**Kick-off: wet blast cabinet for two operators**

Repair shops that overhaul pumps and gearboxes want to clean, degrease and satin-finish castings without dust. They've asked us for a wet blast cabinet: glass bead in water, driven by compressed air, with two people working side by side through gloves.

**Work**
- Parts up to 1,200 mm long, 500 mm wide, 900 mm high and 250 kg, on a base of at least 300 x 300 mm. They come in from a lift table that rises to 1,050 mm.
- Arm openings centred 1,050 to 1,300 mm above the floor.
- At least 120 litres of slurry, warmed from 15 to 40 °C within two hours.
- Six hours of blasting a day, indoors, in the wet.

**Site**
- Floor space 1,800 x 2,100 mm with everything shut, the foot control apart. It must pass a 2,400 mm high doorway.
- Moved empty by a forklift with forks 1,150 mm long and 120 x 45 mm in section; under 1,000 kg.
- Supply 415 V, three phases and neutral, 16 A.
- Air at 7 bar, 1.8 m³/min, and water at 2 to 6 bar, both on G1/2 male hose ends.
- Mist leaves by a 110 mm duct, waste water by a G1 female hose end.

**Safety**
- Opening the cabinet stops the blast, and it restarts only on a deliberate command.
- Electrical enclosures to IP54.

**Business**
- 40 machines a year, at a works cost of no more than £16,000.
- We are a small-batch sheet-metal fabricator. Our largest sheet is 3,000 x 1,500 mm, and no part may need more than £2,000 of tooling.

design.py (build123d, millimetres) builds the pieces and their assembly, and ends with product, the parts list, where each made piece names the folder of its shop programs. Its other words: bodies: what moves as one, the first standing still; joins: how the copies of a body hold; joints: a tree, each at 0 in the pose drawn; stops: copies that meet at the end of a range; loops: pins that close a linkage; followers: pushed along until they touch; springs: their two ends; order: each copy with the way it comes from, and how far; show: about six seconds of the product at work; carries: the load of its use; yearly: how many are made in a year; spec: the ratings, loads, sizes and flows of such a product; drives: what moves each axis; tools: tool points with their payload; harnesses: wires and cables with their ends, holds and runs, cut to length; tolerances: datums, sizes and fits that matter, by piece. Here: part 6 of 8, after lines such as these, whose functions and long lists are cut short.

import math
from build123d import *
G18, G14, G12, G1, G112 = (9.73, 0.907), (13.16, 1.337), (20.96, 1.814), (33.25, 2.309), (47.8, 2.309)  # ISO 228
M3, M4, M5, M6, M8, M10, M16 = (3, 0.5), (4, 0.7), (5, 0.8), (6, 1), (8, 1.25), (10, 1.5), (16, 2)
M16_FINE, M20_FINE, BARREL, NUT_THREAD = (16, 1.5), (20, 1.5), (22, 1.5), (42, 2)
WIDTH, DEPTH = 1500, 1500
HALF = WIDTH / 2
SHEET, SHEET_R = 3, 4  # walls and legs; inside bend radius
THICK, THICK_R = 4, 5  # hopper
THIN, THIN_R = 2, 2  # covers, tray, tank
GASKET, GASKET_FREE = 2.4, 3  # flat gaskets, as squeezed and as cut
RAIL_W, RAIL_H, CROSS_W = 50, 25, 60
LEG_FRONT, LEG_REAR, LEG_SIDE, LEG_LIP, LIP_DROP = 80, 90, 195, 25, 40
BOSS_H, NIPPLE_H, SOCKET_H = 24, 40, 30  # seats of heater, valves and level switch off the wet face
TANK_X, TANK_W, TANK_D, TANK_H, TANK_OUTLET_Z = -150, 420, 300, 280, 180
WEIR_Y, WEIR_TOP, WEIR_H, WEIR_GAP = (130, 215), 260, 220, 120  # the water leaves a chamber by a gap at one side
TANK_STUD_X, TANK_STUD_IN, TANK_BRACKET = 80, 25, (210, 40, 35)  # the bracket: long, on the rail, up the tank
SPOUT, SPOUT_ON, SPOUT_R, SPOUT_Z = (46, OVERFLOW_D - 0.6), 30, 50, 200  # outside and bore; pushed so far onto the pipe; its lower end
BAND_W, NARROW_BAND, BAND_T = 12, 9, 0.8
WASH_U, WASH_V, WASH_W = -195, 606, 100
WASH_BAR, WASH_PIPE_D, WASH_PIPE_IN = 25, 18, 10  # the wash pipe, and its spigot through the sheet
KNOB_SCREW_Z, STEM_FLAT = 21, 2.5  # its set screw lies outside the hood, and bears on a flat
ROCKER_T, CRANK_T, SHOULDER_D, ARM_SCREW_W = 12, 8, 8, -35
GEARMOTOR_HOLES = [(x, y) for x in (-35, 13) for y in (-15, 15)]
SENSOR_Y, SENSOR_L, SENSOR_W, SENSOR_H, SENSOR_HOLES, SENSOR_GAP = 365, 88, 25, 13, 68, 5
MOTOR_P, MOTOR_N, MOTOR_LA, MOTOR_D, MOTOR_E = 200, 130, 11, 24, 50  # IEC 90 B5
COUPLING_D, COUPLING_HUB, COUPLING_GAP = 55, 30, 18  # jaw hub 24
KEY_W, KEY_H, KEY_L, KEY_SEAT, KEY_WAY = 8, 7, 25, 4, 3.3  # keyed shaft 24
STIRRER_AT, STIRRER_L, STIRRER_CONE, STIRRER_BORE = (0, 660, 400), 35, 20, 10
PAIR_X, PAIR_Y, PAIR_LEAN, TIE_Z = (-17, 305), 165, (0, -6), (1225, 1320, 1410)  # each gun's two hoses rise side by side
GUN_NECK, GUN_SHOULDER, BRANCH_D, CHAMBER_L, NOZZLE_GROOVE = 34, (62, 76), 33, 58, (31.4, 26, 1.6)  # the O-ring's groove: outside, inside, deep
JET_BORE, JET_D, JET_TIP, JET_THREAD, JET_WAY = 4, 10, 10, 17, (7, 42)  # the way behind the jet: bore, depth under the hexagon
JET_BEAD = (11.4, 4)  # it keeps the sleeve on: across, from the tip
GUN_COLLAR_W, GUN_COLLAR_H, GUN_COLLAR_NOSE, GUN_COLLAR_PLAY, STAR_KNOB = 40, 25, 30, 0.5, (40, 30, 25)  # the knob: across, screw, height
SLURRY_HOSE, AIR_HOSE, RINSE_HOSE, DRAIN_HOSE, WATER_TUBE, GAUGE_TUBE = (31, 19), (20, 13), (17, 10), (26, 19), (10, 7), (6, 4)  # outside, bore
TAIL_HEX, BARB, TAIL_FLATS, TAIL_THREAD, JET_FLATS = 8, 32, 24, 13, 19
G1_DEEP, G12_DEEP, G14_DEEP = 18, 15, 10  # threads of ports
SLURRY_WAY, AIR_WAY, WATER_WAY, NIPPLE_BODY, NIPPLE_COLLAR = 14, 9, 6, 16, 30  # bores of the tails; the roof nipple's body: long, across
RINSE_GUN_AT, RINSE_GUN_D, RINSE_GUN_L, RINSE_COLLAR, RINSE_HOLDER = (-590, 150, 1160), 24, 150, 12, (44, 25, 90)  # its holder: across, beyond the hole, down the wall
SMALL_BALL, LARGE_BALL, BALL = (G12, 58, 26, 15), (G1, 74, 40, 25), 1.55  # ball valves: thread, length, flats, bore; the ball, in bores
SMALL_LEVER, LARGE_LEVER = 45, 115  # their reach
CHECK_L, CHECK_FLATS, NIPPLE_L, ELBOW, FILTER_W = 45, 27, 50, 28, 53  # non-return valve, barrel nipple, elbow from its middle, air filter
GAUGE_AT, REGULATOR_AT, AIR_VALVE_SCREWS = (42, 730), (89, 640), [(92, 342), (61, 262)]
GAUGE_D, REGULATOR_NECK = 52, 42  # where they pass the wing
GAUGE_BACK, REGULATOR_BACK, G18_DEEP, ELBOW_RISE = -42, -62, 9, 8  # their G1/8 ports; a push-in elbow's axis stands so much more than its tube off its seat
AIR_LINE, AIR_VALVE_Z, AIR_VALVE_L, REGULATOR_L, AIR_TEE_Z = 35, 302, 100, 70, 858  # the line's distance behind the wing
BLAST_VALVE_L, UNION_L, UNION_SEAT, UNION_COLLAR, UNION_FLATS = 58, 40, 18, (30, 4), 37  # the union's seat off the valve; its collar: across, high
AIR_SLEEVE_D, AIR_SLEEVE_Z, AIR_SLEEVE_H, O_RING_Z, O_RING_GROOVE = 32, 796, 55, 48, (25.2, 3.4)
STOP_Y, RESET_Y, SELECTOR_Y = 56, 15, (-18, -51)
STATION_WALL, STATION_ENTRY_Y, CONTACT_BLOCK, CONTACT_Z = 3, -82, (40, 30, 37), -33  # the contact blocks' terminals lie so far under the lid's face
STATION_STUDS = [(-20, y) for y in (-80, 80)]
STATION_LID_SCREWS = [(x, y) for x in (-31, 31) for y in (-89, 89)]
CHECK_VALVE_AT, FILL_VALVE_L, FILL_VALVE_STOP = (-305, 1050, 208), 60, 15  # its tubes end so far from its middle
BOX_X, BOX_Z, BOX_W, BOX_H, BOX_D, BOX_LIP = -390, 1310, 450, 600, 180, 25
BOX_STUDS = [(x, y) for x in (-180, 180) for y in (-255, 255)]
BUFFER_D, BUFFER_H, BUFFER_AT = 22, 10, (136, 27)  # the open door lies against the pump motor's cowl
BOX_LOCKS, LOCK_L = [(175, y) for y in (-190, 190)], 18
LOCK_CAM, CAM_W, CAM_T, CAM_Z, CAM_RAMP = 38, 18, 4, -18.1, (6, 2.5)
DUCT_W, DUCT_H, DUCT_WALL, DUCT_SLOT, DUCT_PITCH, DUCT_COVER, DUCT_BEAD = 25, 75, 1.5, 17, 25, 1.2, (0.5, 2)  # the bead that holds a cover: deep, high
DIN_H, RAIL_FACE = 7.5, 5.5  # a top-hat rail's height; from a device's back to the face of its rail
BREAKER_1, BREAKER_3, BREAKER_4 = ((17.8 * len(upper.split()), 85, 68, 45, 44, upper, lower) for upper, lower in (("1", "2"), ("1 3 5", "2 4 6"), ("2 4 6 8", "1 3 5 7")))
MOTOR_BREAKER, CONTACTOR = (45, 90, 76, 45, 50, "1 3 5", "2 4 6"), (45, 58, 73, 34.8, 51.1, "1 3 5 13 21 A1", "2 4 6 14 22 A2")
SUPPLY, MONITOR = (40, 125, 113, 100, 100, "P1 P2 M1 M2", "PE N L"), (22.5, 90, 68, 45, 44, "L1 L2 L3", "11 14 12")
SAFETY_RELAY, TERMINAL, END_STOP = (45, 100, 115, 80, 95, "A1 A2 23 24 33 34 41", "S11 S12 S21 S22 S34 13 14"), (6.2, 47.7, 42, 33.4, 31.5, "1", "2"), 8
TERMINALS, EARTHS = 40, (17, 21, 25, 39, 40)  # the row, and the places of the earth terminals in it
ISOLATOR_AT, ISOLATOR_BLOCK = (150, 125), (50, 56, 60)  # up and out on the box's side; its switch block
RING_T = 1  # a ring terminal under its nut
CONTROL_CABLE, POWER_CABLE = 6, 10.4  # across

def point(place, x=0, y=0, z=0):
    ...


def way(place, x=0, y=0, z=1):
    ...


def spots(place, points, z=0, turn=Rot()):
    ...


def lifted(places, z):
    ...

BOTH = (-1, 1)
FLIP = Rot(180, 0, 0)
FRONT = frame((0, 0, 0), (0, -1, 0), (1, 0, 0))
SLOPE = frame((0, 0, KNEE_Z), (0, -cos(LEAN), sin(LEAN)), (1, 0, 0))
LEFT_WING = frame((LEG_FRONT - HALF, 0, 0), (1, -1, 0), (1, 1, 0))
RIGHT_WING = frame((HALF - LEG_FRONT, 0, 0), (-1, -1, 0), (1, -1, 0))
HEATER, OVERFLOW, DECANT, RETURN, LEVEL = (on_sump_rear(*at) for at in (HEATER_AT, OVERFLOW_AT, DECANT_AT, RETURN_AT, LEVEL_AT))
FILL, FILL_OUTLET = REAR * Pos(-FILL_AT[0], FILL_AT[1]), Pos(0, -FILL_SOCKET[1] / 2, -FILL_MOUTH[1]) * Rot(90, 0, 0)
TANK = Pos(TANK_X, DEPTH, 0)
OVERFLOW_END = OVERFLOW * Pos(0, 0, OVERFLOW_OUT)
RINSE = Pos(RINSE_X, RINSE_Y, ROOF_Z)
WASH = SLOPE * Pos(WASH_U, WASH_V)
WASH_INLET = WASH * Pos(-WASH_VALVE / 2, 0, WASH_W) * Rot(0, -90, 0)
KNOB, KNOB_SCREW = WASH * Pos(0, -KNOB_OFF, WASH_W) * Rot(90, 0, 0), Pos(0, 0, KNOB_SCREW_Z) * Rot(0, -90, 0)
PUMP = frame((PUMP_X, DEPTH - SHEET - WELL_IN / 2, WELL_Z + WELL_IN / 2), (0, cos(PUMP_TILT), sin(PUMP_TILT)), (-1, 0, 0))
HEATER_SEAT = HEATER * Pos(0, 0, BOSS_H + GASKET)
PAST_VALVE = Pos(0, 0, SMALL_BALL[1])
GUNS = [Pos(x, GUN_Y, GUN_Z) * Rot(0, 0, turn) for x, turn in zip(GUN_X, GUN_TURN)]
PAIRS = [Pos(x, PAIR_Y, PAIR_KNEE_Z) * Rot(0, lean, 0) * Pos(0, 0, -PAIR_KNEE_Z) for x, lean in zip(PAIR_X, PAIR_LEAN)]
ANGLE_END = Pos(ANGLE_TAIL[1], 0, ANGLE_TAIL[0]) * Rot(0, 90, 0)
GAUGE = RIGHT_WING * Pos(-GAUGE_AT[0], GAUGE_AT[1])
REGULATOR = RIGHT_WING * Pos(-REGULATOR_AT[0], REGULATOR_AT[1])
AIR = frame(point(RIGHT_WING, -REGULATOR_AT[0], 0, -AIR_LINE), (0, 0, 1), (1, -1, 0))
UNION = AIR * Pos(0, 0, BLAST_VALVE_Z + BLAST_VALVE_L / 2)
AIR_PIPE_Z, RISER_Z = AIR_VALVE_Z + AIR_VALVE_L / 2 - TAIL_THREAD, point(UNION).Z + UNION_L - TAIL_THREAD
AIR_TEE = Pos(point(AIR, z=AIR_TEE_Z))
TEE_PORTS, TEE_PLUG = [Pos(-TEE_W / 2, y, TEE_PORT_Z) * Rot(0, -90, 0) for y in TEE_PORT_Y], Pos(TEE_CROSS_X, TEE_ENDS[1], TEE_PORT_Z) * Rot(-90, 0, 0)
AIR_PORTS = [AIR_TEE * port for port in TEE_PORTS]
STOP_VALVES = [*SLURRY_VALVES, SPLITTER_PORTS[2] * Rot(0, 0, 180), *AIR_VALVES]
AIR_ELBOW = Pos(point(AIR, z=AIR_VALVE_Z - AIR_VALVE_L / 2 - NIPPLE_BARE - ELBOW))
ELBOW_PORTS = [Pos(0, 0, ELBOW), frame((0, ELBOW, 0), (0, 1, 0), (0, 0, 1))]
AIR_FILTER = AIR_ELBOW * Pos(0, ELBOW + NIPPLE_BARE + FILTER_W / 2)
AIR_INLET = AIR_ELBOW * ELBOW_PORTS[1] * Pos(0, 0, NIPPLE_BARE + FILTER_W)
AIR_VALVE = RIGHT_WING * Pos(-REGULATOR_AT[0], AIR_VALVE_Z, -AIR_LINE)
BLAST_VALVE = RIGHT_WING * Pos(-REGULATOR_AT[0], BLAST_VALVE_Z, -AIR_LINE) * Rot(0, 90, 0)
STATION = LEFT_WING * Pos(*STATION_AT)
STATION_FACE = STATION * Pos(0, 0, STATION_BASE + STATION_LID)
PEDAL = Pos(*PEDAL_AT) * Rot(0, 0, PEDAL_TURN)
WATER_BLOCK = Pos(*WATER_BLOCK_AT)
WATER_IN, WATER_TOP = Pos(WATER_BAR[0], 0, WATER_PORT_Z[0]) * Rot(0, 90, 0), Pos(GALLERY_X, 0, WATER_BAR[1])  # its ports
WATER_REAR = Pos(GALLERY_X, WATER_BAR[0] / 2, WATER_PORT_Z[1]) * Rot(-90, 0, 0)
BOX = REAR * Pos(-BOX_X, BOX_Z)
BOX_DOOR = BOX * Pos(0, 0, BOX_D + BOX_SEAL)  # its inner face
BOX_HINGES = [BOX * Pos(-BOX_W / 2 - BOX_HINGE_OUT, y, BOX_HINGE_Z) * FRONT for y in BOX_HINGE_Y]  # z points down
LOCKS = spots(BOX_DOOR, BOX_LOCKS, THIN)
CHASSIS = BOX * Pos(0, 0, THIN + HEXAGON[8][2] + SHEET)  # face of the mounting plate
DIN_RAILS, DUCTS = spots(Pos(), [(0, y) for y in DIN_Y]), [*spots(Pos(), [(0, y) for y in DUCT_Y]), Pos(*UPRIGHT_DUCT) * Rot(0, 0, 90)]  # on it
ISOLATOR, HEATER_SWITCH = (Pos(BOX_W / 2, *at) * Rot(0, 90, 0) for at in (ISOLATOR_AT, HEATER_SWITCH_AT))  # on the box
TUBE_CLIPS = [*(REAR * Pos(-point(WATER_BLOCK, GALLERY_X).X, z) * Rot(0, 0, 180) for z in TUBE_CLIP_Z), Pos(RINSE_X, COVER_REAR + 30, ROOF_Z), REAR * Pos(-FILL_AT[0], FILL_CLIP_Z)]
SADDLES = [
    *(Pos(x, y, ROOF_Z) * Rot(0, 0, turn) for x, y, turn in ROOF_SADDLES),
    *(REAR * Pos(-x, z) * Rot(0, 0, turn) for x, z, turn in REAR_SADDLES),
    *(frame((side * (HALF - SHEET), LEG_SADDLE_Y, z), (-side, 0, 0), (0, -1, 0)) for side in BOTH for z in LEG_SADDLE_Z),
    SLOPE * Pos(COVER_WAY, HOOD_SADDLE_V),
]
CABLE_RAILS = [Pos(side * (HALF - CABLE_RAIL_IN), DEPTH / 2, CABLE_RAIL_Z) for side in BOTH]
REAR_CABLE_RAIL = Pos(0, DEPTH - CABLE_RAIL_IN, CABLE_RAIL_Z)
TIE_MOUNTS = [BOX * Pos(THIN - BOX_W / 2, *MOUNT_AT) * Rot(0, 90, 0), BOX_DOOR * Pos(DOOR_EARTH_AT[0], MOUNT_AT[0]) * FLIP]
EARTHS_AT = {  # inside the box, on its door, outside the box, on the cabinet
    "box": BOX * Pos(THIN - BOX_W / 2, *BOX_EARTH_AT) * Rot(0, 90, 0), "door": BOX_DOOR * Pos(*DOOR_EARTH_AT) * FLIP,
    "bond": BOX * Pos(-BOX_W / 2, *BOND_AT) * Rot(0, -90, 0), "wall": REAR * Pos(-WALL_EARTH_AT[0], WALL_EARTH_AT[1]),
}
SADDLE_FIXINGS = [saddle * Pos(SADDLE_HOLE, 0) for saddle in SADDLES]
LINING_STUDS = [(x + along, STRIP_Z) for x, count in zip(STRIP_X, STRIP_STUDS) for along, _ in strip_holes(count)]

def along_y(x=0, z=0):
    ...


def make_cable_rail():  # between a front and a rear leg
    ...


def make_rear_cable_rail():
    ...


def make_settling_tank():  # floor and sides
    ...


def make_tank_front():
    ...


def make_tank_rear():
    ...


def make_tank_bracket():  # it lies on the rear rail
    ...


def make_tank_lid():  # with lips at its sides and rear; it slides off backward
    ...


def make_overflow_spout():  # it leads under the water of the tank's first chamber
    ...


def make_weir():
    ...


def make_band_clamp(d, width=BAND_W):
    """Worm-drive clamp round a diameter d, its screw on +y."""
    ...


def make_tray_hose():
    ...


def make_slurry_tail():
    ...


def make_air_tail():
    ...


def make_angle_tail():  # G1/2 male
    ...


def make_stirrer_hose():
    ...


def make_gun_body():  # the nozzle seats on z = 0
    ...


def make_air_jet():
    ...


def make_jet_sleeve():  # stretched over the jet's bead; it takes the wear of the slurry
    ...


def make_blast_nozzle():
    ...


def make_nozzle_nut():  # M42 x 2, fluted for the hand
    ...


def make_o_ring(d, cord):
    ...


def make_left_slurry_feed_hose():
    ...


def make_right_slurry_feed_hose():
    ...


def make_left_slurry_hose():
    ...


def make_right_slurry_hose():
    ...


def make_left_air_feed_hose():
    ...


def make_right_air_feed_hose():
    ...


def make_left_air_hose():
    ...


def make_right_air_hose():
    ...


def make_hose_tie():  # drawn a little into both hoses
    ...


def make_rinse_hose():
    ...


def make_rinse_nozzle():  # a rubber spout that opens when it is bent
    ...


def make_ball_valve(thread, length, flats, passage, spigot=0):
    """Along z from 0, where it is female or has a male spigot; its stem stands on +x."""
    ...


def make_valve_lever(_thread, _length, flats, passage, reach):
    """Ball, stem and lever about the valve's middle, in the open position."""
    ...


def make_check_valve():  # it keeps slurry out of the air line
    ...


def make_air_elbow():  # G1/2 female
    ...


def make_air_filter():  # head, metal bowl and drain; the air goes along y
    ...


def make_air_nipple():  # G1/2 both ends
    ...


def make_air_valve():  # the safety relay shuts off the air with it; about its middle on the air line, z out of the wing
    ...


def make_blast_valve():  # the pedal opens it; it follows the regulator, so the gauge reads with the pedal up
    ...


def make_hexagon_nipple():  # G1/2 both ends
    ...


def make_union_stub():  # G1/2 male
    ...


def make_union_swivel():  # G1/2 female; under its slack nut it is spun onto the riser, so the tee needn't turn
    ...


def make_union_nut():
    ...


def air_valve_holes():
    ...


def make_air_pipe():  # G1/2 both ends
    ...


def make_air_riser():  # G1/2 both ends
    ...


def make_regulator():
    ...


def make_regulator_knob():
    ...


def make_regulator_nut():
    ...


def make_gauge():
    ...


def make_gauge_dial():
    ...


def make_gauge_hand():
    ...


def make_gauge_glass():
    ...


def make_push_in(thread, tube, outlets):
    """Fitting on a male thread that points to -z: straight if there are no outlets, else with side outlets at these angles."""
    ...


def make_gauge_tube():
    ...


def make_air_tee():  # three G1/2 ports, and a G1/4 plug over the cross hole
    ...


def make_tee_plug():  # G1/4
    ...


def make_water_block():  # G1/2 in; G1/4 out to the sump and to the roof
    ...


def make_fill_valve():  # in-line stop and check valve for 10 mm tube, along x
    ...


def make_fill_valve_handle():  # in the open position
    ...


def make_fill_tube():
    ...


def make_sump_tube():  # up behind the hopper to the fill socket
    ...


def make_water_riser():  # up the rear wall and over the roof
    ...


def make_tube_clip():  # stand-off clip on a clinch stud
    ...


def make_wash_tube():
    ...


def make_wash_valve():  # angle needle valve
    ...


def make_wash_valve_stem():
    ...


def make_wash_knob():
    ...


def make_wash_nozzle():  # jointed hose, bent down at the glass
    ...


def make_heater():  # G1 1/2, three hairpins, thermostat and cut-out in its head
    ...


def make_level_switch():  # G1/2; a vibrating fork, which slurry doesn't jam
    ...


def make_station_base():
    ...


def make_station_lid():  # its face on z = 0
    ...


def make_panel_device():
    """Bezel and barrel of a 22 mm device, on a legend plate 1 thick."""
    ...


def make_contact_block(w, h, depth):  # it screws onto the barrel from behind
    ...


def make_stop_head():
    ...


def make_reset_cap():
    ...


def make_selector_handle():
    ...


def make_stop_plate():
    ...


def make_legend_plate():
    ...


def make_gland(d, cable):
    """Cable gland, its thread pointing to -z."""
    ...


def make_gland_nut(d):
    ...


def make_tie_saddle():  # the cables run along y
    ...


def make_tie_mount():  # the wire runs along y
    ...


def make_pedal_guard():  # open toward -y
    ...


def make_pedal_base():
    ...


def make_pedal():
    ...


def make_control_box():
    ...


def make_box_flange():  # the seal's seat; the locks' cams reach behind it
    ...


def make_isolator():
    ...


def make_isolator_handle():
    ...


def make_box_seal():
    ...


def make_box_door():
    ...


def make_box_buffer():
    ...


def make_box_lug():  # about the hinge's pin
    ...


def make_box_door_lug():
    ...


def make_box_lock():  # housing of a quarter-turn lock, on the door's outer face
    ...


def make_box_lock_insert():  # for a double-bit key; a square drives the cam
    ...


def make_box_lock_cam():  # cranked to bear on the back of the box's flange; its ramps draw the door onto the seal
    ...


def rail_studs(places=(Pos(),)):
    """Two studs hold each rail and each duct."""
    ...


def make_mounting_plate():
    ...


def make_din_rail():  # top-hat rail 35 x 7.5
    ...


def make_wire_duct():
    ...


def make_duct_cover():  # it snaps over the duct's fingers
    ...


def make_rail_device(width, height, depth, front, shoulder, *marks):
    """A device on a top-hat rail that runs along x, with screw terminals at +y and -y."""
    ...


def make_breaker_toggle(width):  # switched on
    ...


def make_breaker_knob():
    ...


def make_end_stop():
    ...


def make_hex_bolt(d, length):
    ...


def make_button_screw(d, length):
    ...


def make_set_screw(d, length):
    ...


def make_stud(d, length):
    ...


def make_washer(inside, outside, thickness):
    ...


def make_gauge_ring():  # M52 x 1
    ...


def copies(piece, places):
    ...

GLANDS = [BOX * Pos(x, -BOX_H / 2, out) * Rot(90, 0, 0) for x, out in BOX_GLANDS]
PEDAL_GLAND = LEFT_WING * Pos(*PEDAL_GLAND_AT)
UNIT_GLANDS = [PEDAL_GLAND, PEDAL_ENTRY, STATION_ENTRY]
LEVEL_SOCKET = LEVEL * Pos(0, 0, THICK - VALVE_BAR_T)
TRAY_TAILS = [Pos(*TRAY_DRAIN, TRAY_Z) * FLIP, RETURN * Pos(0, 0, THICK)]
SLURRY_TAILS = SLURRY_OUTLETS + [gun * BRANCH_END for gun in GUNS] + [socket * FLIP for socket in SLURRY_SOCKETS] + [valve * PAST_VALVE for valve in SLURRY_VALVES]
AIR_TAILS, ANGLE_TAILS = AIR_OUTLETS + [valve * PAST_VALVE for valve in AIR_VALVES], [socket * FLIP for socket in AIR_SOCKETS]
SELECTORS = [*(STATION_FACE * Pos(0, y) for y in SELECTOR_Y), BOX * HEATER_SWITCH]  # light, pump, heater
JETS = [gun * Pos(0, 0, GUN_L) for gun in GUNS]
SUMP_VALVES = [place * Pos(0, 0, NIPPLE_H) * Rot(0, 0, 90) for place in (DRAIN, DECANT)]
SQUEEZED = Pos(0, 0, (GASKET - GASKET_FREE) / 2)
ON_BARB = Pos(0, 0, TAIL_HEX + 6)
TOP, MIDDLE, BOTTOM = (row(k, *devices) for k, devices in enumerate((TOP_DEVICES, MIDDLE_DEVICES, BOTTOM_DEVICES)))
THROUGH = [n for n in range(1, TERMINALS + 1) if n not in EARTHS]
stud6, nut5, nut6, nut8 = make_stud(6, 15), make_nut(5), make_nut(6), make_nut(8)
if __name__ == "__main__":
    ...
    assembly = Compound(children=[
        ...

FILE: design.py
        *copies(make_ball_valve(*SMALL_BALL, TAIL_THREAD), STOP_VALVES),  # Stop valve
        *copies(make_valve_lever(*SMALL_BALL, SMALL_LEVER), lifted(STOP_VALVES, SMALL_BALL[1] / 2)),  # Stop valve lever
        *copies(make_slurry_tail(), SLURRY_TAILS),  # Slurry tail
        Pos() * make_stirrer_hose(),  # Stirrer hose-1
        Pos() * make_left_slurry_feed_hose(),  # Left slurry feed hose-1
        Pos() * make_right_slurry_feed_hose(),  # Right slurry feed hose-1
        Pos() * make_left_slurry_hose(),  # Left slurry hose-1
        Pos() * make_right_slurry_hose(),  # Right slurry hose-1
        *copies(make_band_clamp(SLURRY_HOSE[0], NARROW_BAND), [tail * ON_BARB for tail in SLURRY_TAILS + [Pos(*STIRRER_AT)]]),  # Slurry hose clamp

        *copies(make_gun_body(), GUNS),  # Gun body
        *copies(make_air_jet(), JETS),  # Air jet

        *copies(make_jet_sleeve(), [gun * Pos(0, 0, JET_TIP + JET_BEAD[1]) for gun in GUNS]),  # Jet sleeve
        *copies(make_o_ring(NOZZLE_GROOVE[1], 2), [gun * Pos(0, 0, NOZZLE_GROOVE[2] / 2) for gun in GUNS]),  # Nozzle O-ring
        *copies(make_blast_nozzle(), GUNS),  # Blast nozzle
        *copies(make_nozzle_nut(), GUNS),  # Nozzle nut
        Pos() * make_left_air_hose(),  # Left air hose-1
        Pos() * make_right_air_hose(),  # Right air hose-1
        Pos() * make_left_air_feed_hose(),  # Left air feed hose-1
        Pos() * make_right_air_feed_hose(),  # Right air feed hose-1
        *copies(make_band_clamp(AIR_HOSE[0], NARROW_BAND), [tail * ON_BARB for tail in AIR_TAILS + JETS + [tail * ANGLE_END for tail in ANGLE_TAILS]]),  # Air hose clamp
        *copies(make_hose_tie(), [pair * Pos(0, 0, z) for pair in PAIRS for z in TIE_Z]),  # Hose tie
        *copies(make_air_tail(), AIR_TAILS),  # Air tail
        *copies(make_angle_tail(), ANGLE_TAILS),  # Angle tail
        *copies(make_check_valve(), AIR_PORTS),  # Non-return valve
        AIR_TEE * make_air_tee(),  # Air tee-1
        AIR_TEE * TEE_PLUG * make_tee_plug(),  # Tee plug-1
        AIR * Pos(0, 0, AIR_SLEEVE_Z + O_RING_Z) * make_o_ring(21, 2.5),  # Riser O-ring-1
        AIR * Pos(0, 0, RISER_Z) * make_air_riser(),  # Air riser-1
        UNION * make_union_swivel(),  # Union swivel-1
        UNION * make_union_nut(),  # Union nut-1
        UNION * make_union_stub(),  # Union stub-1
        BLAST_VALVE * make_blast_valve(),  # Blast solenoid valve-1
        AIR * Pos(0, 0, REGULATOR_AT[1] + REGULATOR_L / 2) * make_hexagon_nipple(),  # Hexagon nipple-1
        REGULATOR * make_regulator(),  # Regulator-1
        REGULATOR * make_regulator_knob(),  # Regulator knob-1
        REGULATOR * make_regulator_nut(),  # Regulator nut-1
        AIR * Pos(0, 0, AIR_PIPE_Z) * make_air_pipe(),  # Air pipe-1
        AIR_VALVE * make_air_valve(),  # Air solenoid valve-1
        *copies(make_button_screw(6, 12), spots(AIR_VALVE, air_valve_holes(), AIR_LINE)),  # Air valve screw
        *copies(make_air_nipple(), [AIR_ELBOW * port * Pos(0, 0, -TAIL_THREAD) for port in ELBOW_PORTS]),  # Air nipple
        AIR_ELBOW * make_air_elbow(),  # Air elbow-1
        AIR_FILTER * make_air_filter(),  # Air filter-1
        AIR_INLET * make_ball_valve(*SMALL_BALL, TAIL_THREAD),  # Air inlet valve-1
        AIR_INLET * Pos(0, 0, SMALL_BALL[1] / 2) * FLIP * make_valve_lever(*SMALL_BALL, SMALL_LEVER),  # Air inlet lever-1
        GAUGE * make_gauge(),  # Gauge-1
        GAUGE * Pos(0, 0, 1) * make_gauge_dial(),  # Gauge dial-1
        GAUGE * Pos(0, 0, 2) * Rot(0, 0, 225) * make_gauge_hand(),  # Gauge hand-1
        GAUGE * Pos(0, 0, 4) * make_gauge_glass(),  # Gauge glass-1
        GAUGE * Pos(0, 0, -SHEET) * FLIP * make_gauge_ring(),  # Gauge ring-1
        *copies(make_push_in(G18, GAUGE_TUBE, [0]), [REGULATOR * Pos(0, 0, REGULATOR_BACK) * FLIP, GAUGE * Pos(0, 0, GAUGE_BACK) * Rot(0, 0, -90) * FLIP]),  # Gauge elbow
        Pos() * make_gauge_tube(),  # Gauge tube-1

        WATER_BLOCK * make_water_block(),  # Water block-1
        *copies(make_push_in(G14, WATER_TUBE, [0]), [WATER_BLOCK * WATER_TOP, FILL * Rot(0, 0, -90)]),  # Water elbow
        *copies(make_push_in(G14, WATER_TUBE, []), [WATER_BLOCK * WATER_REAR, WASH_INLET]),  # Water fitting
        RINSE * make_push_in(G14, WATER_TUBE, [90, -90]),  # Water tee-1
        Pos(*CHECK_VALVE_AT) * make_fill_valve(),  # Fill valve-1
        Pos(*CHECK_VALVE_AT) * make_fill_valve_handle(),  # Fill valve handle-1
        Pos() * make_fill_tube(),  # Fill tube-1
        Pos() * make_sump_tube(),  # Sump tube-1
        Pos() * make_water_riser(),  # Water riser-1
        *copies(make_tube_clip(), TUBE_CLIPS),  # Tube clip
        Pos() * make_wash_tube(),  # Wash tube-1
        WASH * Pos(0, 0, WASH_W) * make_wash_valve(),  # Wash valve-1
        WASH * Pos(0, 0, WASH_W) * Rot(90, 0, 0) * make_wash_valve_stem(),  # Wash valve stem-1
        KNOB * make_wash_knob(),  # Wash knob-1
        KNOB * KNOB_SCREW * Pos(0, 0, STEM_FLAT + 5) * make_set_screw(4, 5),  # Knob set screw-1
        WASH * Pos(0, 0, -WASH_PIPE_IN) * make_wash_nozzle(),  # Wash nozzle-1
        Pos() * make_rinse_hose(),  # Rinse hose-1
        Pos(*RINSE_GUN_AT) * make_rinse_nozzle(),  # Rinse nozzle-1
        *copies(make_band_clamp(RINSE_HOSE[0], NARROW_BAND), [RINSE * Pos(0, 0, -NIPPLE_BODY - 16), Pos(*RINSE_GUN_AT) * ON_BARB]),  # Rinse hose clamp
        Pos() * make_tray_hose(),  # Tray hose-1
        *copies(make_band_clamp(DRAIN_HOSE[0], NARROW_BAND), [tail * ON_BARB for tail in TRAY_TAILS]),  # Tray hose clamp
        *copies(make_ball_valve(*LARGE_BALL), SUMP_VALVES),  # Sump valve
        *copies(make_valve_lever(*LARGE_BALL, LARGE_LEVER), [valve * Pos(0, 0, LARGE_BALL[1] / 2) * Rot(90, 0, 0) for valve in SUMP_VALVES]),  # Sump valve lever
        TANK * make_settling_tank(),  # Settling tank-1
        TANK * Pos(0, THIN) * FRONT * make_tank_front(),  # Tank front-1
        TANK * Pos(0, TANK_D) * FRONT * make_tank_rear(),  # Tank rear-1
        TANK * Pos(0, 0, RAIL_H) * make_tank_bracket(),  # Tank bracket-1
        *copies(make_hex_bolt(6, 12), spots(TANK, [(side * TANK_STUD_X, -TANK_STUD_IN) for side in BOTH], RAIL_H + SHEET)),  # Tank bolt
        *copies(make_weir(), [TANK * Pos(0, WEIR_Y[0]) * FRONT, TANK * Pos(0, WEIR_Y[1]) * Rot(0, 0, 180) * FRONT]),  # Weir
        TANK * Pos(0, 0, TANK_H) * make_tank_lid(),  # Tank lid-1
        Pos() * make_overflow_spout(),  # Overflow spout-1
        OVERFLOW_END * Pos(0, 0, 8 - SPOUT_ON) * make_band_clamp(SPOUT[0]),  # Spout clamp-1
        HEATER * Pos(0, 0, BOSS_H) * SQUEEZED * make_washer(48, 60, GASKET_FREE),  # Heater seal-1
        HEATER_SEAT * make_heater(),  # Heater-1
        LEVEL_SOCKET * Pos(0, 0, SOCKET_H) * make_level_switch(),  # Level switch-1

        STATION * make_station_base(),  # Switch box base-1
        *copies(make_stud(5, 12), spots(STATION, STATION_STUDS, -SHEET)),  # Switch box stud
        *copies(nut5, spots(STATION, STATION_STUDS, STATION_WALL)),  # Switch box nut
        STATION_FACE * make_station_lid(),  # Switch box lid-1
        *copies(make_button_screw(4, 20), spots(STATION_FACE, STATION_LID_SCREWS, -STATION_WALL)),  # Switch lid screw
        STATION_FACE * Pos(0, STOP_Y) * make_stop_plate(),  # Stop plate-1
        *copies(make_legend_plate(), [STATION_FACE * Pos(0, RESET_Y), *SELECTORS]),  # Legend plate
        STATION_FACE * Pos(0, STOP_Y) * make_panel_device(),  # Emergency stop-1
        STATION_FACE * Pos(0, STOP_Y) * make_stop_head(),  # Emergency stop head-1
        STATION_FACE * Pos(0, RESET_Y) * make_panel_device(),  # Reset button-1
        STATION_FACE * Pos(0, RESET_Y) * make_reset_cap(),  # Reset button cap-1
        *copies(make_panel_device(), SELECTORS),  # Selector switch
        *copies(make_selector_handle(), [selector * Rot(0, 0, 45) for selector in SELECTORS]),  # Selector handle
        *copies(make_contact_block(*CONTACT_BLOCK), [STATION_FACE * Pos(0, y, -STATION_WALL) for y in (STOP_Y, RESET_Y, *SELECTOR_Y)] + lifted(SELECTORS[2:], -THIN)),  # Contact block
        PEDAL * make_pedal_guard(),  # Foot switch guard-1
        PEDAL * make_pedal_base(),  # Foot switch base-1
        PEDAL * make_pedal(),  # Foot switch pedal-1
        *copies(make_gland(20, POWER_CABLE), GLANDS[:3]),  # Power gland
        *copies(make_gland_nut(20), [gland * Pos(0, 0, -THIN) * FLIP for gland in GLANDS[:3]]),  # Power gland nut
        *copies(make_gland(16, CONTROL_CABLE), GLANDS[3:] + UNIT_GLANDS),  # Control gland
        *copies(make_gland_nut(16), [gland * Pos(0, 0, -THIN) * FLIP for gland in GLANDS[3:]] + [PEDAL_GLAND * Pos(0, 0, -SHEET) * FLIP]),  # Control gland nut
        *copies(make_cable_rail(), [rail * Pos(0, DEPTH / 2 - LEG_SIDE) * FRONT for rail in CABLE_RAILS]),  # Cable rail
        REAR_CABLE_RAIL * Pos(LEG_REAR - HALF, 0) * Rot(0, 90, 0) * make_rear_cable_rail(),  # Rear cable rail-1
        *copies(make_tie_mount(), TIE_MOUNTS),  # Tie mount
        *copies(make_tie_saddle(), SADDLES),  # Tie saddle
        *copies(stud6, lifted(SADDLE_FIXINGS, -SHEET)),  # Saddle stud
        *copies(nut6, lifted(SADDLE_FIXINGS, SHEET)),  # Saddle nut
        BOX * make_control_box(),  # Control box-1
        BOX * Pos(0, 0, BOX_D - THICK) * make_box_flange(),  # Box flange-1
        *copies(nut8, spots(BOX, BOX_STUDS, THIN) + spots(CHASSIS, BOX_STUDS)),  # Box nut
        BOX * Pos(0, 0, BOX_D) * make_box_seal(),  # Box seal-1
        BOX_DOOR * make_box_door(),  # Box door-1
        BOX_DOOR * Pos(*BUFFER_AT, THIN) * make_box_buffer(),  # Box buffer-1
        *copies(make_box_lug(), BOX_HINGES),  # Box lug
        *copies(make_box_door_lug(), lifted(BOX_HINGES, -THICK)),  # Box door lug
        *copies(make_box_lock(), LOCKS),  # Box lock
        *copies(make_box_lock_insert(), LOCKS),  # Box lock insert
        *copies(make_box_lock_cam(), LOCKS),  # Box lock cam
        *copies(make_hex_bolt(5, 10), [lock * FLIP for lock in lifted(LOCKS, CAM_Z - CAM_T)]),  # Cam screw
        *copies(make_gland_nut(BARREL[0]), spots(BOX_DOOR, BOX_LOCKS, 0, FLIP)),  # Box lock nut
        *copies(stud6, [place * Pos(0, 0, -SHEET if name == "wall" else -THIN) for name, place in EARTHS_AT.items()]),  # Earth stud
        *copies(nut6, lifted(EARTHS_AT.values(), RING_T)),  # Earth nut
        BOX * ISOLATOR * make_isolator(),  # Isolator-1
        BOX * ISOLATOR * make_isolator_handle(),  # Isolator handle-1
        BOX * ISOLATOR * Pos(0, 0, -THIN) * make_contact_block(*ISOLATOR_BLOCK),  # Isolator contacts-1
        CHASSIS * make_mounting_plate(),  # Mounting plate-1
        *copies(make_din_rail(), [CHASSIS * place for place in DIN_RAILS]),  # DIN rail
        *copies(make_wire_duct(), [CHASSIS * place for place in DUCTS]),  # Wire duct
        *copies(make_duct_cover(), [CHASSIS * place for place in lifted(DUCTS, DUCT_H)]),  # Duct cover
        *copies(make_stud(5, 10), [CHASSIS * place for place in lifted(rail_studs(DIN_RAILS + DUCTS), -SHEET)]),  # Rail stud
        *copies(nut5, [CHASSIS * place for place in lifted(rail_studs(DIN_RAILS), 1) + lifted(rail_studs(DUCTS), DUCT_WALL)]),  # Rail nut
        *copies(make_end_stop(), [places[end] for places in (TOP, MIDDLE, BOTTOM) for end in (0, -1)]),  # End stop
        TOP[1] * make_rail_device(*BREAKER_4),  # Residual current device-1
        TOP[1] * Pos(0, 0, RAIL_FACE + BREAKER_4[2]) * make_breaker_toggle(2 * BREAKER_1[0]),  # Residual current toggle-1
        TOP[2] * make_rail_device(*MOTOR_BREAKER),  # Motor breaker-1
        TOP[2] * Pos(0, 0, RAIL_FACE + MOTOR_BREAKER[2]) * make_breaker_knob(),  # Motor breaker knob-1
        TOP[3] * make_rail_device(*BREAKER_3),  # Heater breaker-1
        TOP[3] * Pos(0, 0, RAIL_FACE + BREAKER_3[2]) * make_breaker_toggle(BREAKER_3[0]),  # Heater breaker toggle-1
        TOP[4] * make_rail_device(*BREAKER_1),  # Control breaker-1
        TOP[4] * Pos(0, 0, RAIL_FACE + BREAKER_1[2]) * make_breaker_toggle(BREAKER_1[0]),  # Control breaker toggle-1
        TOP[5] * make_rail_device(*BREAKER_1),  # DC breaker-1
        TOP[5] * Pos(0, 0, RAIL_FACE + BREAKER_1[2]) * make_breaker_toggle(BREAKER_1[0]),  # DC breaker toggle-1
        TOP[6] * make_rail_device(*SUPPLY),  # Power supply-1
        MIDDLE[1] * make_rail_device(*SAFETY_RELAY),  # Safety relay-1
        MIDDLE[2] * make_rail_device(*MONITOR),  # Phase monitor-1
        *copies(make_rail_device(*CONTACTOR), MIDDLE[3:6]),  # Contactor
        *copies(make_rail_device(*TERMINAL), [BOTTOM[n] for n in THROUGH]),  # Terminal
        *copies(make_rail_device(*TERMINAL), [BOTTOM[n] for n in EARTHS]),  # Earth terminal
    ])


# ---------------------------------------------------------------- product


def each(name, *numbers):
    """Copies 1 to n, or m to n."""
    return [f"{name}-{k}" for k in range(numbers[0] if len(numbers) > 1 else 1, numbers[-1] + 1)]


def made(names, material, finish):
    return {name: {"folder": name.lower().replace(" ", "_"), "material": material, "finish": finish} for name in names.split(", ")}


def bought(what, material, finish, grams, *threads, **more):
    return {"bought": what, "material": material, "finish": finish, "grams": grams, **({"threads": list(threads)} if threads else {}), **more}


def standard(what):
    return {"bought": what, "material": STAINLESS, "finish": BRIGHT}


def locked(what):
    return standard(f"{what} with thread lock")


def clinch_stud(size):  # age-hardened, so that it is harder than the sheet
    return {**standard(f"STUD {size}"), "material": "stainless steel 17-4PH"}


def female(thread, z0, z1, place=Pos()):
    return {"male": False, "d": thread[0], "pitch": thread[1], "from": point(place, z=z0), "to": point(place, z=z1)}


def male(thread, z0, z1, place=Pos()):
    return {**female(thread, z0, z1, place), "male": True}


def hose_clip(sizes, grams):
    return bought(f"worm-drive hose clip {sizes}, W4", STAINLESS, BRIGHT, grams)


def soft_hose(what, finish, material="rubber NR"):
    return {"bought": what, "material": material, "finish": finish}


def joined(how, base, *others):
    return [[other, base, how] for other in others]


def clipped(soft, *ends):
    """A hose or cuff pushed over each (spigot, clip)."""
    return [[soft, other, how] for end in ends for other, how in zip(end, ("press", "clamp"))]


def put(names, way_out=(0, 0, 1), travel=40):
    return {"put": [names] if isinstance(names, str) else names, "from": way_out, "travel": travel}


def lead(names, *moves):
    return {"put": [names] if isinstance(names, str) else names, "path": moves}


def by_door(names, *moves):
    """From its place to the middle of the chamber, and out of the door opening."""
    return lead(names, *moves, BACK * 450 + BELOW * 40, RIGHT * WIDTH)


def lay(*names, how="threaded"):  # linings, gauntlets and the window's rubber are flexed into place, not threaded
    return {"put": names, "in_place": how}


def group(name, first, *steps):
    return {"group": name, "steps": [{"put": [first] if isinstance(first, str) else first}, *steps]}


def filled(k, names):
    """Rail k: an end stop, the devices clipped on beside it one by one, an end stop."""
    return [put(f"End stop-{2 * k - 1}", BACK), *(put([name, *TOGGLES.get(name, ())], BACK, 130) for name in names), put(f"End stop-{2 * k}", BACK, 130)]


def joint(name, kind, place, limits=None, on="frame", **more):
    return {"name": name, "type": kind, "on": on, "moves": name, "at": point(place), "axis": way(place), **({"range": limits} if limits else {}), **more}


STAINLESS, BRIGHT, POWDER, URETHANE = "stainless steel 304", "stainless steel", "#dedde6 paint", "cast polyurethane"
CREAM, BLUE, YELLOW = "#d9c596 plastic", "#2f6db5 plastic", "#d9a62e plastic"
RIGHT, LEFT, BACK, FORE, ABOVE, BELOW = (Vector(v) for v in ((1, 0, 0), (-1, 0, 0), (0, 1, 0), (0, -1, 0), (0, 0, 1), (0, 0, -1)))
OUT, DOWN_SLOPE, AXIS, KEY_SIDE = way(SLOPE), way(SLOPE, 0, -1, 0), way(PUMP), way(PUMP, 0, 1, 0)
OFF_LEFT, OFF_RIGHT = way(LEFT_WING), way(RIGHT_WING)
PUMP_MOTOR = "IEC induction motor 90L B5, 1.5 kW, 1420 rpm, 230/400 V"
WIPER_MOTOR = "worm gear motor 24 V 30 rpm, 1.8 N m, 58 x 40, shaft 8 mm"
LAMP_UNIT = "machine lamp LED tube 40 x 540, 16 W, 24 V, IP67"
COUPLING = "jaw coupling 24, 55 x 78, bore 24, 60 N m"
WIPER_SET = "sprung wiper arm 300 with blade 250"
REGULATOR_UNIT = "air pressure regulator G1/2, 0.5 to 8 bar, 3000 L/min, panel mounting"
GAUGE_UNIT = "back-entry panel pressure gauge 50, 0 to 10 bar, G1/8"
SMALL_VALVE, LARGE_VALVE = "ball valve G1/2, male and female, lockable lever, DN 15, 30 bar", "stainless ball valve G1, female, lever, DN 25, 63 bar"
STOP_VALVE = "stainless ball valve G1/2, male and female, lever, DN 15, 63 bar"
BOX_LOCK = "quarter-turn enclosure lock, double bit, housing 22 x 18, IP65"
UNION_UNIT = "pipe union G1/2, male and female, 16 bar"
RCD_UNIT, MOTOR_BREAKER_UNIT = "residual current device 4-pole 25 A 30 mA 415 V", "motor circuit breaker with overload release 2.5 to 4 A 415 V"
HEATER_BREAKER_UNIT, CONTROL_BREAKER_UNIT, DC_BREAKER_UNIT = "circuit breaker 3-pole B6 415 V", "circuit breaker 1-pole C6 240 V", "circuit breaker 1-pole Z4 4 A 24 V DC"
NEEDLE_VALVE, FILL_VALVE = "angle needle valve G1/4, 10 bar", "in-line stop and check valve, push-in 10 mm"
STOP_UNIT = "emergency stop actuator 22 mm, 40 mm head, pull release, IP66"
RESET_UNIT = "push button actuator 22 mm, momentary, raised, IP66"
SELECTOR_UNIT = "selector switch actuator 22 mm, 2 positions, maintained, IP66"
ISOLATOR_UNIT = "main isolator switch 4-pole 25 A 415 V, lockable"
FOOT_SWITCH = "foot switch, momentary, 10 A 250 V, 156 x 180, guard"
STATION_UNIT = "push button enclosure 80 x 196, four 22 mm holes, IP66"
HOPPER = ["Hopper left-1", "Hopper front-1", "Hopper right-1", "Hopper rear-1"]
PAN_LININGS = [f"{side} pan lining-1" for side in ("Left", "Front", "Right", "Rear")]
WALLS = ["Left wall-1", "Front and roof-1", "Right wall-1", "Rear wall-1"]
DOOR_BARS = [f"Door {side} bar-1" for side in ("bottom", "rear", "top", "slant", "front")]
GAUNTLETS = ["Left gauntlet-1", "Right gauntlet-1", "Left gauntlet-2", "Right gauntlet-2"]
STOP_VALVE_NAMES, LOCK_NAMES = ("left gun slurry", "right gun slurry", "stirrer valve", "left gun air", "right gun air"), ("lower lock", "upper lock")
TOP_ROW = ["Residual current device-1", "Motor breaker-1", "Heater breaker-1", "Control breaker-1", "DC breaker-1", "Power supply-1"]
TOGGLES = dict(zip(TOP_ROW, (["Residual current toggle-1"], ["Motor breaker knob-1"], ["Heater breaker toggle-1"], ["Control breaker toggle-1"], ["DC breaker toggle-1"], [])))
MIDDLE_ROW = ["Safety relay-1", "Phase monitor-1", *each("Contactor", 3)]
BOTTOM_ROW = [f"Earth terminal-{EARTHS.index(n) + 1}" if n in EARTHS else f"Terminal-{THROUGH.index(n) + 1}" for n in range(1, TERMINALS + 1)]
SLOPE_STUDS = [*each("Cover stud", 2), *each("Bracket stud", 5, 6), "Saddle stud-19"]
ROOF_STUDS = [*each("Cover stud", 3, 6), *each("Pane stud", 8), *each("Bracket stud", 4), "Bracket stud-10", *each("Saddle stud", 10)]
REAR_STUDS = each("Long stud", 10) + each("Bracket stud", 7, 9) + each("Saddle stud", 11, 14) + ["Bracket stud-11", "Earth stud-4"]
STRIP_STUD_NAMES = each("Lining stud", len(LINING_STUDS))

pieces = {
    # The cabinet is one TIG weldment, powder coated after its leak test
    **made("Base rail, Side rail, Rear rail, Cross rail, Cable rail, Rear cable rail, Fork channel, Left front leg, Right front leg, Left rear leg, Right rear leg", STAINLESS, POWDER),
    **made("Hopper left, Hopper front, Hopper right, Hopper rear, Sump floor, Weld tail, Overflow pipe, Air sleeve, Heater boss, Drain nipple, Fill socket", STAINLESS, POWDER),
    **made("Front and roof, Left wall, Right wall, Rear wall, Well hood, Well cheek, Well plate, Vent spigot, Port collar, Door rim, Sill lip, Switch pad, Drip tray, Lamp cover, Cover end", STAINLESS, POWDER),
    **made("Roof rib, Hinge post, Floor bearer, Bearer keel, Floor joist, Floor ledge, Gun holder, Rinse holder, Stirrer bracket, Stirrer nozzle, Wiper boss, Wash pipe, Roof nipple, Water block", STAINLESS, BRIGHT),
    **made("Holder foot, Gun collar, Valve bar, Weld socket, Pump guide, Lifting arm, Bridge plate, Bridge peg", STAINLESS, BRIGHT),
    **made("Left lining strip, Right lining strip, Hood, Lamp frame, Lamp bridge, Settling tank, Tank front, Tank rear, Tank bracket, Tank lid, Weir", STAINLESS, BRIGHT),
    **made("Left front floor, Right front floor, Left rear floor, Right rear floor, Vent baffle", STAINLESS, "#3d3836 paint"),
    **made("Left lining, Rear lining, Post lining, Door lining, Middle roof lining, Rear roof lining, Well lining, Cheek lining", "rubber NR", CREAM),
    **made("Left pan lining, Front pan lining, Right pan lining, Rear pan lining, Sump mat", "rubber NR", "black rubber"),
    **made("Lamp gasket, Pane surround, Pump gasket, Door border, Flinger", "rubber EPDM", "black rubber"),
    **made("Name plate", "aluminium 5052-H32", "#252c63 paint"),
    **made("Wiper spindle, Wiper rocker, Wiper crank, Wiper bracket, Wash knob", STAINLESS, BRIGHT),
    **made("Wiper link", "phosphor bronze", "bronze"),
    **made("Door skin, Door stile", STAINLESS, "#aaa7ad paint"),
    **made("Door bottom bar, Door rear bar, Door top bar, Door slant bar, Door front bar, Hinge leaf", STAINLESS, "#4a484d paint"),
    **made("Hinge bracket, Hinge pin, Latch housing, Latch bolt, Latch handle, Latch keeper, Magnet bracket", STAINLESS, BRIGHT),
    **made("Latch spring", STAINLESS, BRIGHT),
    **made("Keeper roller", "phosphor bronze", "bronze"),
    **made("Pump plate, Motor stool, Motor flange, Pump shaft, Bearing housing, Bearing cap, Column flange, Pump column, Column foot", STAINLESS, BRIGHT),
    **made("Impeller hub, Clamp ring, Strainer drum, Strainer end, Delivery pipe, Slurry tail, Air tail, Air tee, Air riser, Air pipe", STAINLESS, BRIGHT),
    **made("Volute, Impeller, Suction cover, Slurry manifold", URETHANE, "#a8321e plastic"),
    **made("Gun body", URETHANE, "black plastic"),
    **made("Air jet", "brass C360", "brass"),
    **made("Jet sleeve", "rubber PU", "black rubber"),
    **made("Blast nozzle", "tungsten carbide", "steel"),
    **made("Nozzle nut", "acetal (POM)", "white plastic"),
    **made("Control box, Box flange, Box lug, Box door, Box door lug", STAINLESS, POWDER),
    **made("Mounting plate", "galvanised steel DX51D", "zinc steel"),

    "Window": bought("toughened safety glass 888 x 368 x 6", "glass", "clear", 4840),
    "Lamp pane": bought("toughened safety glass 420 x 520 x 6", "glass", "clear", 3280),
    "Window rubber": bought("glazing rubber for 3 mm sheet and 6 mm glass, joined to a ring", "rubber EPDM", "black rubber", 720),
    "Locking strip": bought("locking strip for glazing rubber, 2.4 m", "rubber EPDM", "black rubber", 48),
    "Door seal": bought("edge-clip bulb seal for 3 mm, joined to a ring", "rubber EPDM", "black rubber", 1500),
    "Sill seal": bought("edge-clip bulb seal for 3 mm, 1.3 m", "rubber EPDM", "black rubber", 220),
    "Left gauntlet": bought("rubber blasting gauntlet, left, 220 cuff", "rubber CR", "#403835 plastic", 700),
    "Right gauntlet": bought("rubber blasting gauntlet, right, 220 cuff", "rubber CR", "#403835 plastic", 700),
    "Gauntlet clamp": hose_clip("215 to 240", 65),
    "Slurry hose clamp": hose_clip("25 to 40", 14),
    "Spout clamp": hose_clip("32 to 50", 22),
    "Hose tie": bought("bundling tie for two hoses, 4.8 x 200, nylon", "PA66", "black plastic", 1.3, flexible=True),
    "Tray hose clamp": hose_clip("20 to 32", 13),
    "Air hose clamp": hose_clip("16 to 25", 12),
    "Rinse hose clamp": hose_clip("12 to 20", 11),
    "Lamp": bought(LAMP_UNIT, "aluminium", "black paint", 120),
    "Lamp tube": bought(LAMP_UNIT, "glass", "clear", 648),
    "Lamp clamps": bought(LAMP_UNIT, STAINLESS, BRIGHT, 80),
    "Wiper gearbox": bought(WIPER_MOTOR, "zinc alloy", "zinc alloy", 230, *(female(M4, 0, -6, Pos(*at)) for at in GEARMOTOR_HOLES)),
    "Wiper motor": bought(WIPER_MOTOR, "nickel steel", "nickel", 160),
    "Wiper motor tags": bought(WIPER_MOTOR, "brass", "brass", 0.2),
    "Wiper motor shaft": bought(WIPER_MOTOR, "steel", "steel", 19),
    "Wiper bush": bought("flanged plain bush 12 x 14 x 12, polymer", "acetal (POM)", "grey plastic", 1),
    "Wiper seal": bought("shaft seal 12 x 22 x 7", "rubber NBR", "black rubber", 5),
    "Wiper arm": bought(WIPER_SET, STAINLESS, "black paint", 170, female(M5, -13, -6, along_y(0, ARM_SCREW_W)[0])),
    "Wiper blade": bought(WIPER_SET, "rubber EPDM", "black rubber", 12),
    "Wiper bow": bought(WIPER_SET, STAINLESS, "black paint", 45),
    "Shoulder screw": bought("shoulder screw 8 x 5, M6, A2, with thread lock", STAINLESS, BRIGHT, 9, male(M6, 0, -8)),
    "Latch pin": bought("stainless grooved pin 6 x 40, ISO 8740", STAINLESS, BRIGHT, 9),
    "Hinge bush": bought("flanged composite bush 10 x 12 x 12, flange 18", "phosphor bronze", "bronze", 4),
    "Border washer": bought("large washer 6.4 x 18 x 2, A2", STAINLESS, BRIGHT, 3),
    "Door switch": bought("coded magnetic safety door switch 88 x 25, 2 NC, 24 V, IP67", "PA6-GF30", "black plastic", 60),
    "Door magnet": bought("coded magnet 88 x 25 for a safety door switch", "PA6-GF30", "black plastic", 60, *(female(M4, SENSOR_H, 0, Pos(0, side * SENSOR_HOLES / 2)) for side in BOTH)),
    "Pump motor": bought(PUMP_MOTOR, "aluminium", "grey paint", 13200),
    "Pump motor cowl": bought(PUMP_MOTOR, "mild steel", "black paint", 450),
    "Pump motor shaft": bought(PUMP_MOTOR, "steel C45", "steel", 1350),

    "Coupling hub": bought(COUPLING, "steel", "steel", 480, female(M5, COUPLING_D / 2, MOTOR_D / 2 + KEY_WAY, along_y(0, COUPLING_HUB / 2)[0])),
    "Coupling spider": bought(COUPLING + ", spider", "rubber PU", "red plastic", 21),
    "Shaft key": bought("parallel key DIN 6885 A 8 x 7 x 25, A4", "stainless steel 316", BRIGHT, 10),
    "Upper bearing inner": {"bought": "BEARING 6207"},
    "Upper bearing outer": {"bought": "BEARING 6207"},
    "Lower bearing inner": {"bought": "BEARING 6209"},
    "Lower bearing outer": {"bought": "BEARING 6209"},
    "Bearing O-ring": {"bought": "ORING 71x2"},
    "Housing O-ring": {"bought": "ORING 110x2"},
    "Wave spring": bought("wave spring washer for a 72 mm bearing, 250 N at 3 mm", "spring steel", "blackened steel", 8),
    "Circlip": bought("external circlip DIN 471 45 x 1.75", "spring steel", "blackened steel", 8, flexible=True),
    "Shaft seal": bought("shaft seal 42 x 62 x 8", "rubber NBR", "black rubber", 25),
    "Impeller washer": bought("thick washer DIN 7349, 17 x 40 x 6, A4", "stainless steel 316", BRIGHT, 49),
    "Gun clamp screw": bought("star knob 40 with screw M8 x 30, stainless", STAINLESS, BRIGHT, 120, male(M8, 0, STAR_KNOB[1])),
    "Angle tail": bought("elbow hose tail G1/2 male, for 13 mm hose, 16 bar", "stainless steel 316", BRIGHT, 85, male(G12, 0, -TAIL_THREAD)),
    "Stirrer hose": soft_hose("slurry hose 19 x 31, 10 bar, 0.6 m", YELLOW),
    "Left slurry feed hose": soft_hose("slurry hose 19 x 31, 10 bar, 0.9 m", YELLOW),
    "Right slurry feed hose": soft_hose("slurry hose 19 x 31, 10 bar, 0.85 m", YELLOW),
    "Left slurry hose": soft_hose("slurry hose 19 x 31, 10 bar, 0.8 m", YELLOW),
    "Right slurry hose": soft_hose("slurry hose 19 x 31, 10 bar, 0.8 m", YELLOW),
    "Left air feed hose": soft_hose("air hose 13 x 20, 20 bar, 0.6 m", BLUE),
    "Right air feed hose": soft_hose("air hose 13 x 20, 20 bar, 0.3 m", BLUE),
    "Left air hose": soft_hose("air hose 13 x 20, 20 bar, 0.9 m", BLUE),
    "Right air hose": soft_hose("air hose 13 x 20, 20 bar, 0.9 m", BLUE),
    "Rinse hose": soft_hose("water hose 10 x 17, 10 bar, 2.3 m", BLUE, "rubber EPDM"),
    "Tray hose": soft_hose("drain hose 19 x 26, 1 m", "#85817b plastic", "TPU"),
    "Overflow spout": soft_hose("moulded hose elbow 38 x 46, 60 degrees", "black rubber", "rubber EPDM"),
    "Gauge tube": soft_hose("PU hose 6 x 4, 0.12 m", BLUE, "TPU"),
    "Fill tube": soft_hose("PU hose 10 x 7, 0.55 m", BLUE, "TPU"),
    "Sump tube": soft_hose("PU hose 10 x 7, 1.25 m", BLUE, "TPU"),
    "Water riser": soft_hose("PU hose 10 x 7, 3.45 m", BLUE, "TPU"),
    "Wash tube": soft_hose("PU hose 10 x 7, 0.3 m", BLUE, "TPU"),
    "Tube clip": bought("tube clip 10 mm", "PA6", "black plastic", 7),
    "Tie saddle": bought("cable tie saddle for an M6 stud", "PA6", "black plastic", 3),
    "Tie mount": bought("self-adhesive cable tie mount 19 x 19", "ABS", "white plastic", 1),
    "Nozzle O-ring": {"bought": "ORING 26x2"},
    "Riser O-ring": {"bought": "ORING 21x2.5"},
    "Tee plug": bought("screw plug G1/4, A4", "stainless steel 316", BRIGHT, 7, male(G14, 0, -8)),
    "Regulator": bought(REGULATOR_UNIT, "aluminium", "black paint", 420, male((REGULATOR_NECK, 1.5), 0, 12), female(G18, REGULATOR_BACK, REGULATOR_BACK + G18_DEEP),
                        *(female(G12, side * 35, side * 20, along_y(0, -AIR_LINE)[0]) for side in BOTH)),
    "Regulator knob": bought(REGULATOR_UNIT, "acetal (POM)", "black plastic", 40),
    "Regulator nut": bought("panel nut M42 x 1.5", "acetal (POM)", "black plastic", 14, female((REGULATOR_NECK, 1.5), 0, 9)),
    "Air solenoid valve": bought("solenoid valve 2/2, G1/2, 10 bar, 24 V DC 8 W, M12 socket, closed at rest", "brass", "brass", 900, *(female(G12, side * 50, side * 35, along_y()[0]) for side in BOTH),
                                 *(female(M6, AIR_LINE - SHEET, AIR_LINE - SHEET - 12, Pos(*at)) for at in air_valve_holes())),
    "Air nipple": bought("barrel nipple G1/2 x 50", "stainless steel 316", BRIGHT, 60, male(G12, 0, 15), male(G12, 35, 50)),
    "Blast solenoid valve": bought("solenoid valve 2/2, G1/2, 58 long, 10 bar, 24 V DC 8 W, M12 socket, closed at rest", "brass", "brass", 550,
                                   *(female(G12, side * BLAST_VALVE_L / 2, side * (BLAST_VALVE_L / 2 - G12_DEEP), along_y()[0]) for side in BOTH)),
    "Hexagon nipple": bought("hexagon nipple G1/2 x 34", "stainless steel 316", BRIGHT, 55, male(G12, 0, -TAIL_THREAD), male(G12, TAIL_HEX, TAIL_HEX + TAIL_THREAD)),
    "Union stub": bought(UNION_UNIT, "stainless steel 316", BRIGHT, 110, male(G12, 0, -TAIL_THREAD), male(G1, TAIL_HEX, UNION_SEAT)),
    "Union swivel": bought(UNION_UNIT, "stainless steel 316", BRIGHT, 48, female(G12, UNION_L, UNION_L - G12_DEEP)),
    "Union nut": bought(UNION_UNIT, "stainless steel 316", BRIGHT, 50, female(G1, TAIL_HEX + 1, UNION_SEAT + UNION_COLLAR[1])),
    "Air elbow": bought("elbow G1/2, female", "stainless steel 316", BRIGHT, 95, *(female(G12, 0, 0.5 - G12_DEEP, port) for port in ELBOW_PORTS)),
    "Air filter": bought("compressed air filter G1/2, 40 um, metal bowl with automatic drain, 16 bar, 3000 L/min", "aluminium", "black paint", 380,
                         *(female(G12, side * FILTER_W / 2, side * (FILTER_W / 2 - G12_DEEP), along_y()[0]) for side in BOTH)),
    "Non-return valve": bought("in-line check valve G1/2, male to female, 16 bar", "stainless steel 316", BRIGHT, 140, male(G12, 0, -TAIL_THREAD), female(G12, CHECK_L, CHECK_L - G12_DEEP)),
    "Stop valve": bought(STOP_VALVE, "stainless steel 316", BRIGHT, 170, male(G12, 0, -TAIL_THREAD), female(G12, 0, -G12_DEEP, PAST_VALVE)),
    "Stop valve lever": bought(STOP_VALVE, "stainless steel 316", "red paint", 65),
    "Air inlet valve": bought(SMALL_VALVE, "brass", "nickel", 180, male(G12, 0, -TAIL_THREAD), female(G12, 0, -G12_DEEP, PAST_VALVE)),
    "Air inlet lever": bought(SMALL_VALVE, "brass", "red paint", 70),
    "Gauge": bought(GAUGE_UNIT, STAINLESS, "chrome", 110, female(G18, GAUGE_BACK, GAUGE_BACK + G18_DEEP), male((GAUGE_D, 1), -1, -14)),
    "Gauge dial": bought(GAUGE_UNIT, "aluminium", "white paint", 6),
    "Gauge hand": bought(GAUGE_UNIT, "aluminium", "black paint", 0.3),
    "Gauge glass": bought(GAUGE_UNIT, "acrylic", "clear", 4),
    "Gauge ring": bought("panel nut M52 x 1", "PA6", "black plastic", 6, female((GAUGE_D, 1), 0, 8)),
    "Gauge elbow": bought("push-in elbow G1/8 for 6 mm tube", "brass", "nickel", 14, male(G18, 0, -7)),
    "Water elbow": bought("push-in elbow G1/4 for 10 mm tube", "brass", "nickel", 32, male(G14, 0, -7)),
    "Water fitting": bought("push-in fitting G1/4 for 10 mm tube", "brass", "nickel", 22, male(G14, 0, -7)),
    "Water tee": bought("push-in branch tee G1/4 for 10 mm tube", "brass", "nickel", 42, male(G14, 0, -7)),
    "Fill valve": bought(FILL_VALVE, "brass", "nickel", 70),
    "Fill valve handle": bought(FILL_VALVE, "PA6", "black plastic", 2),
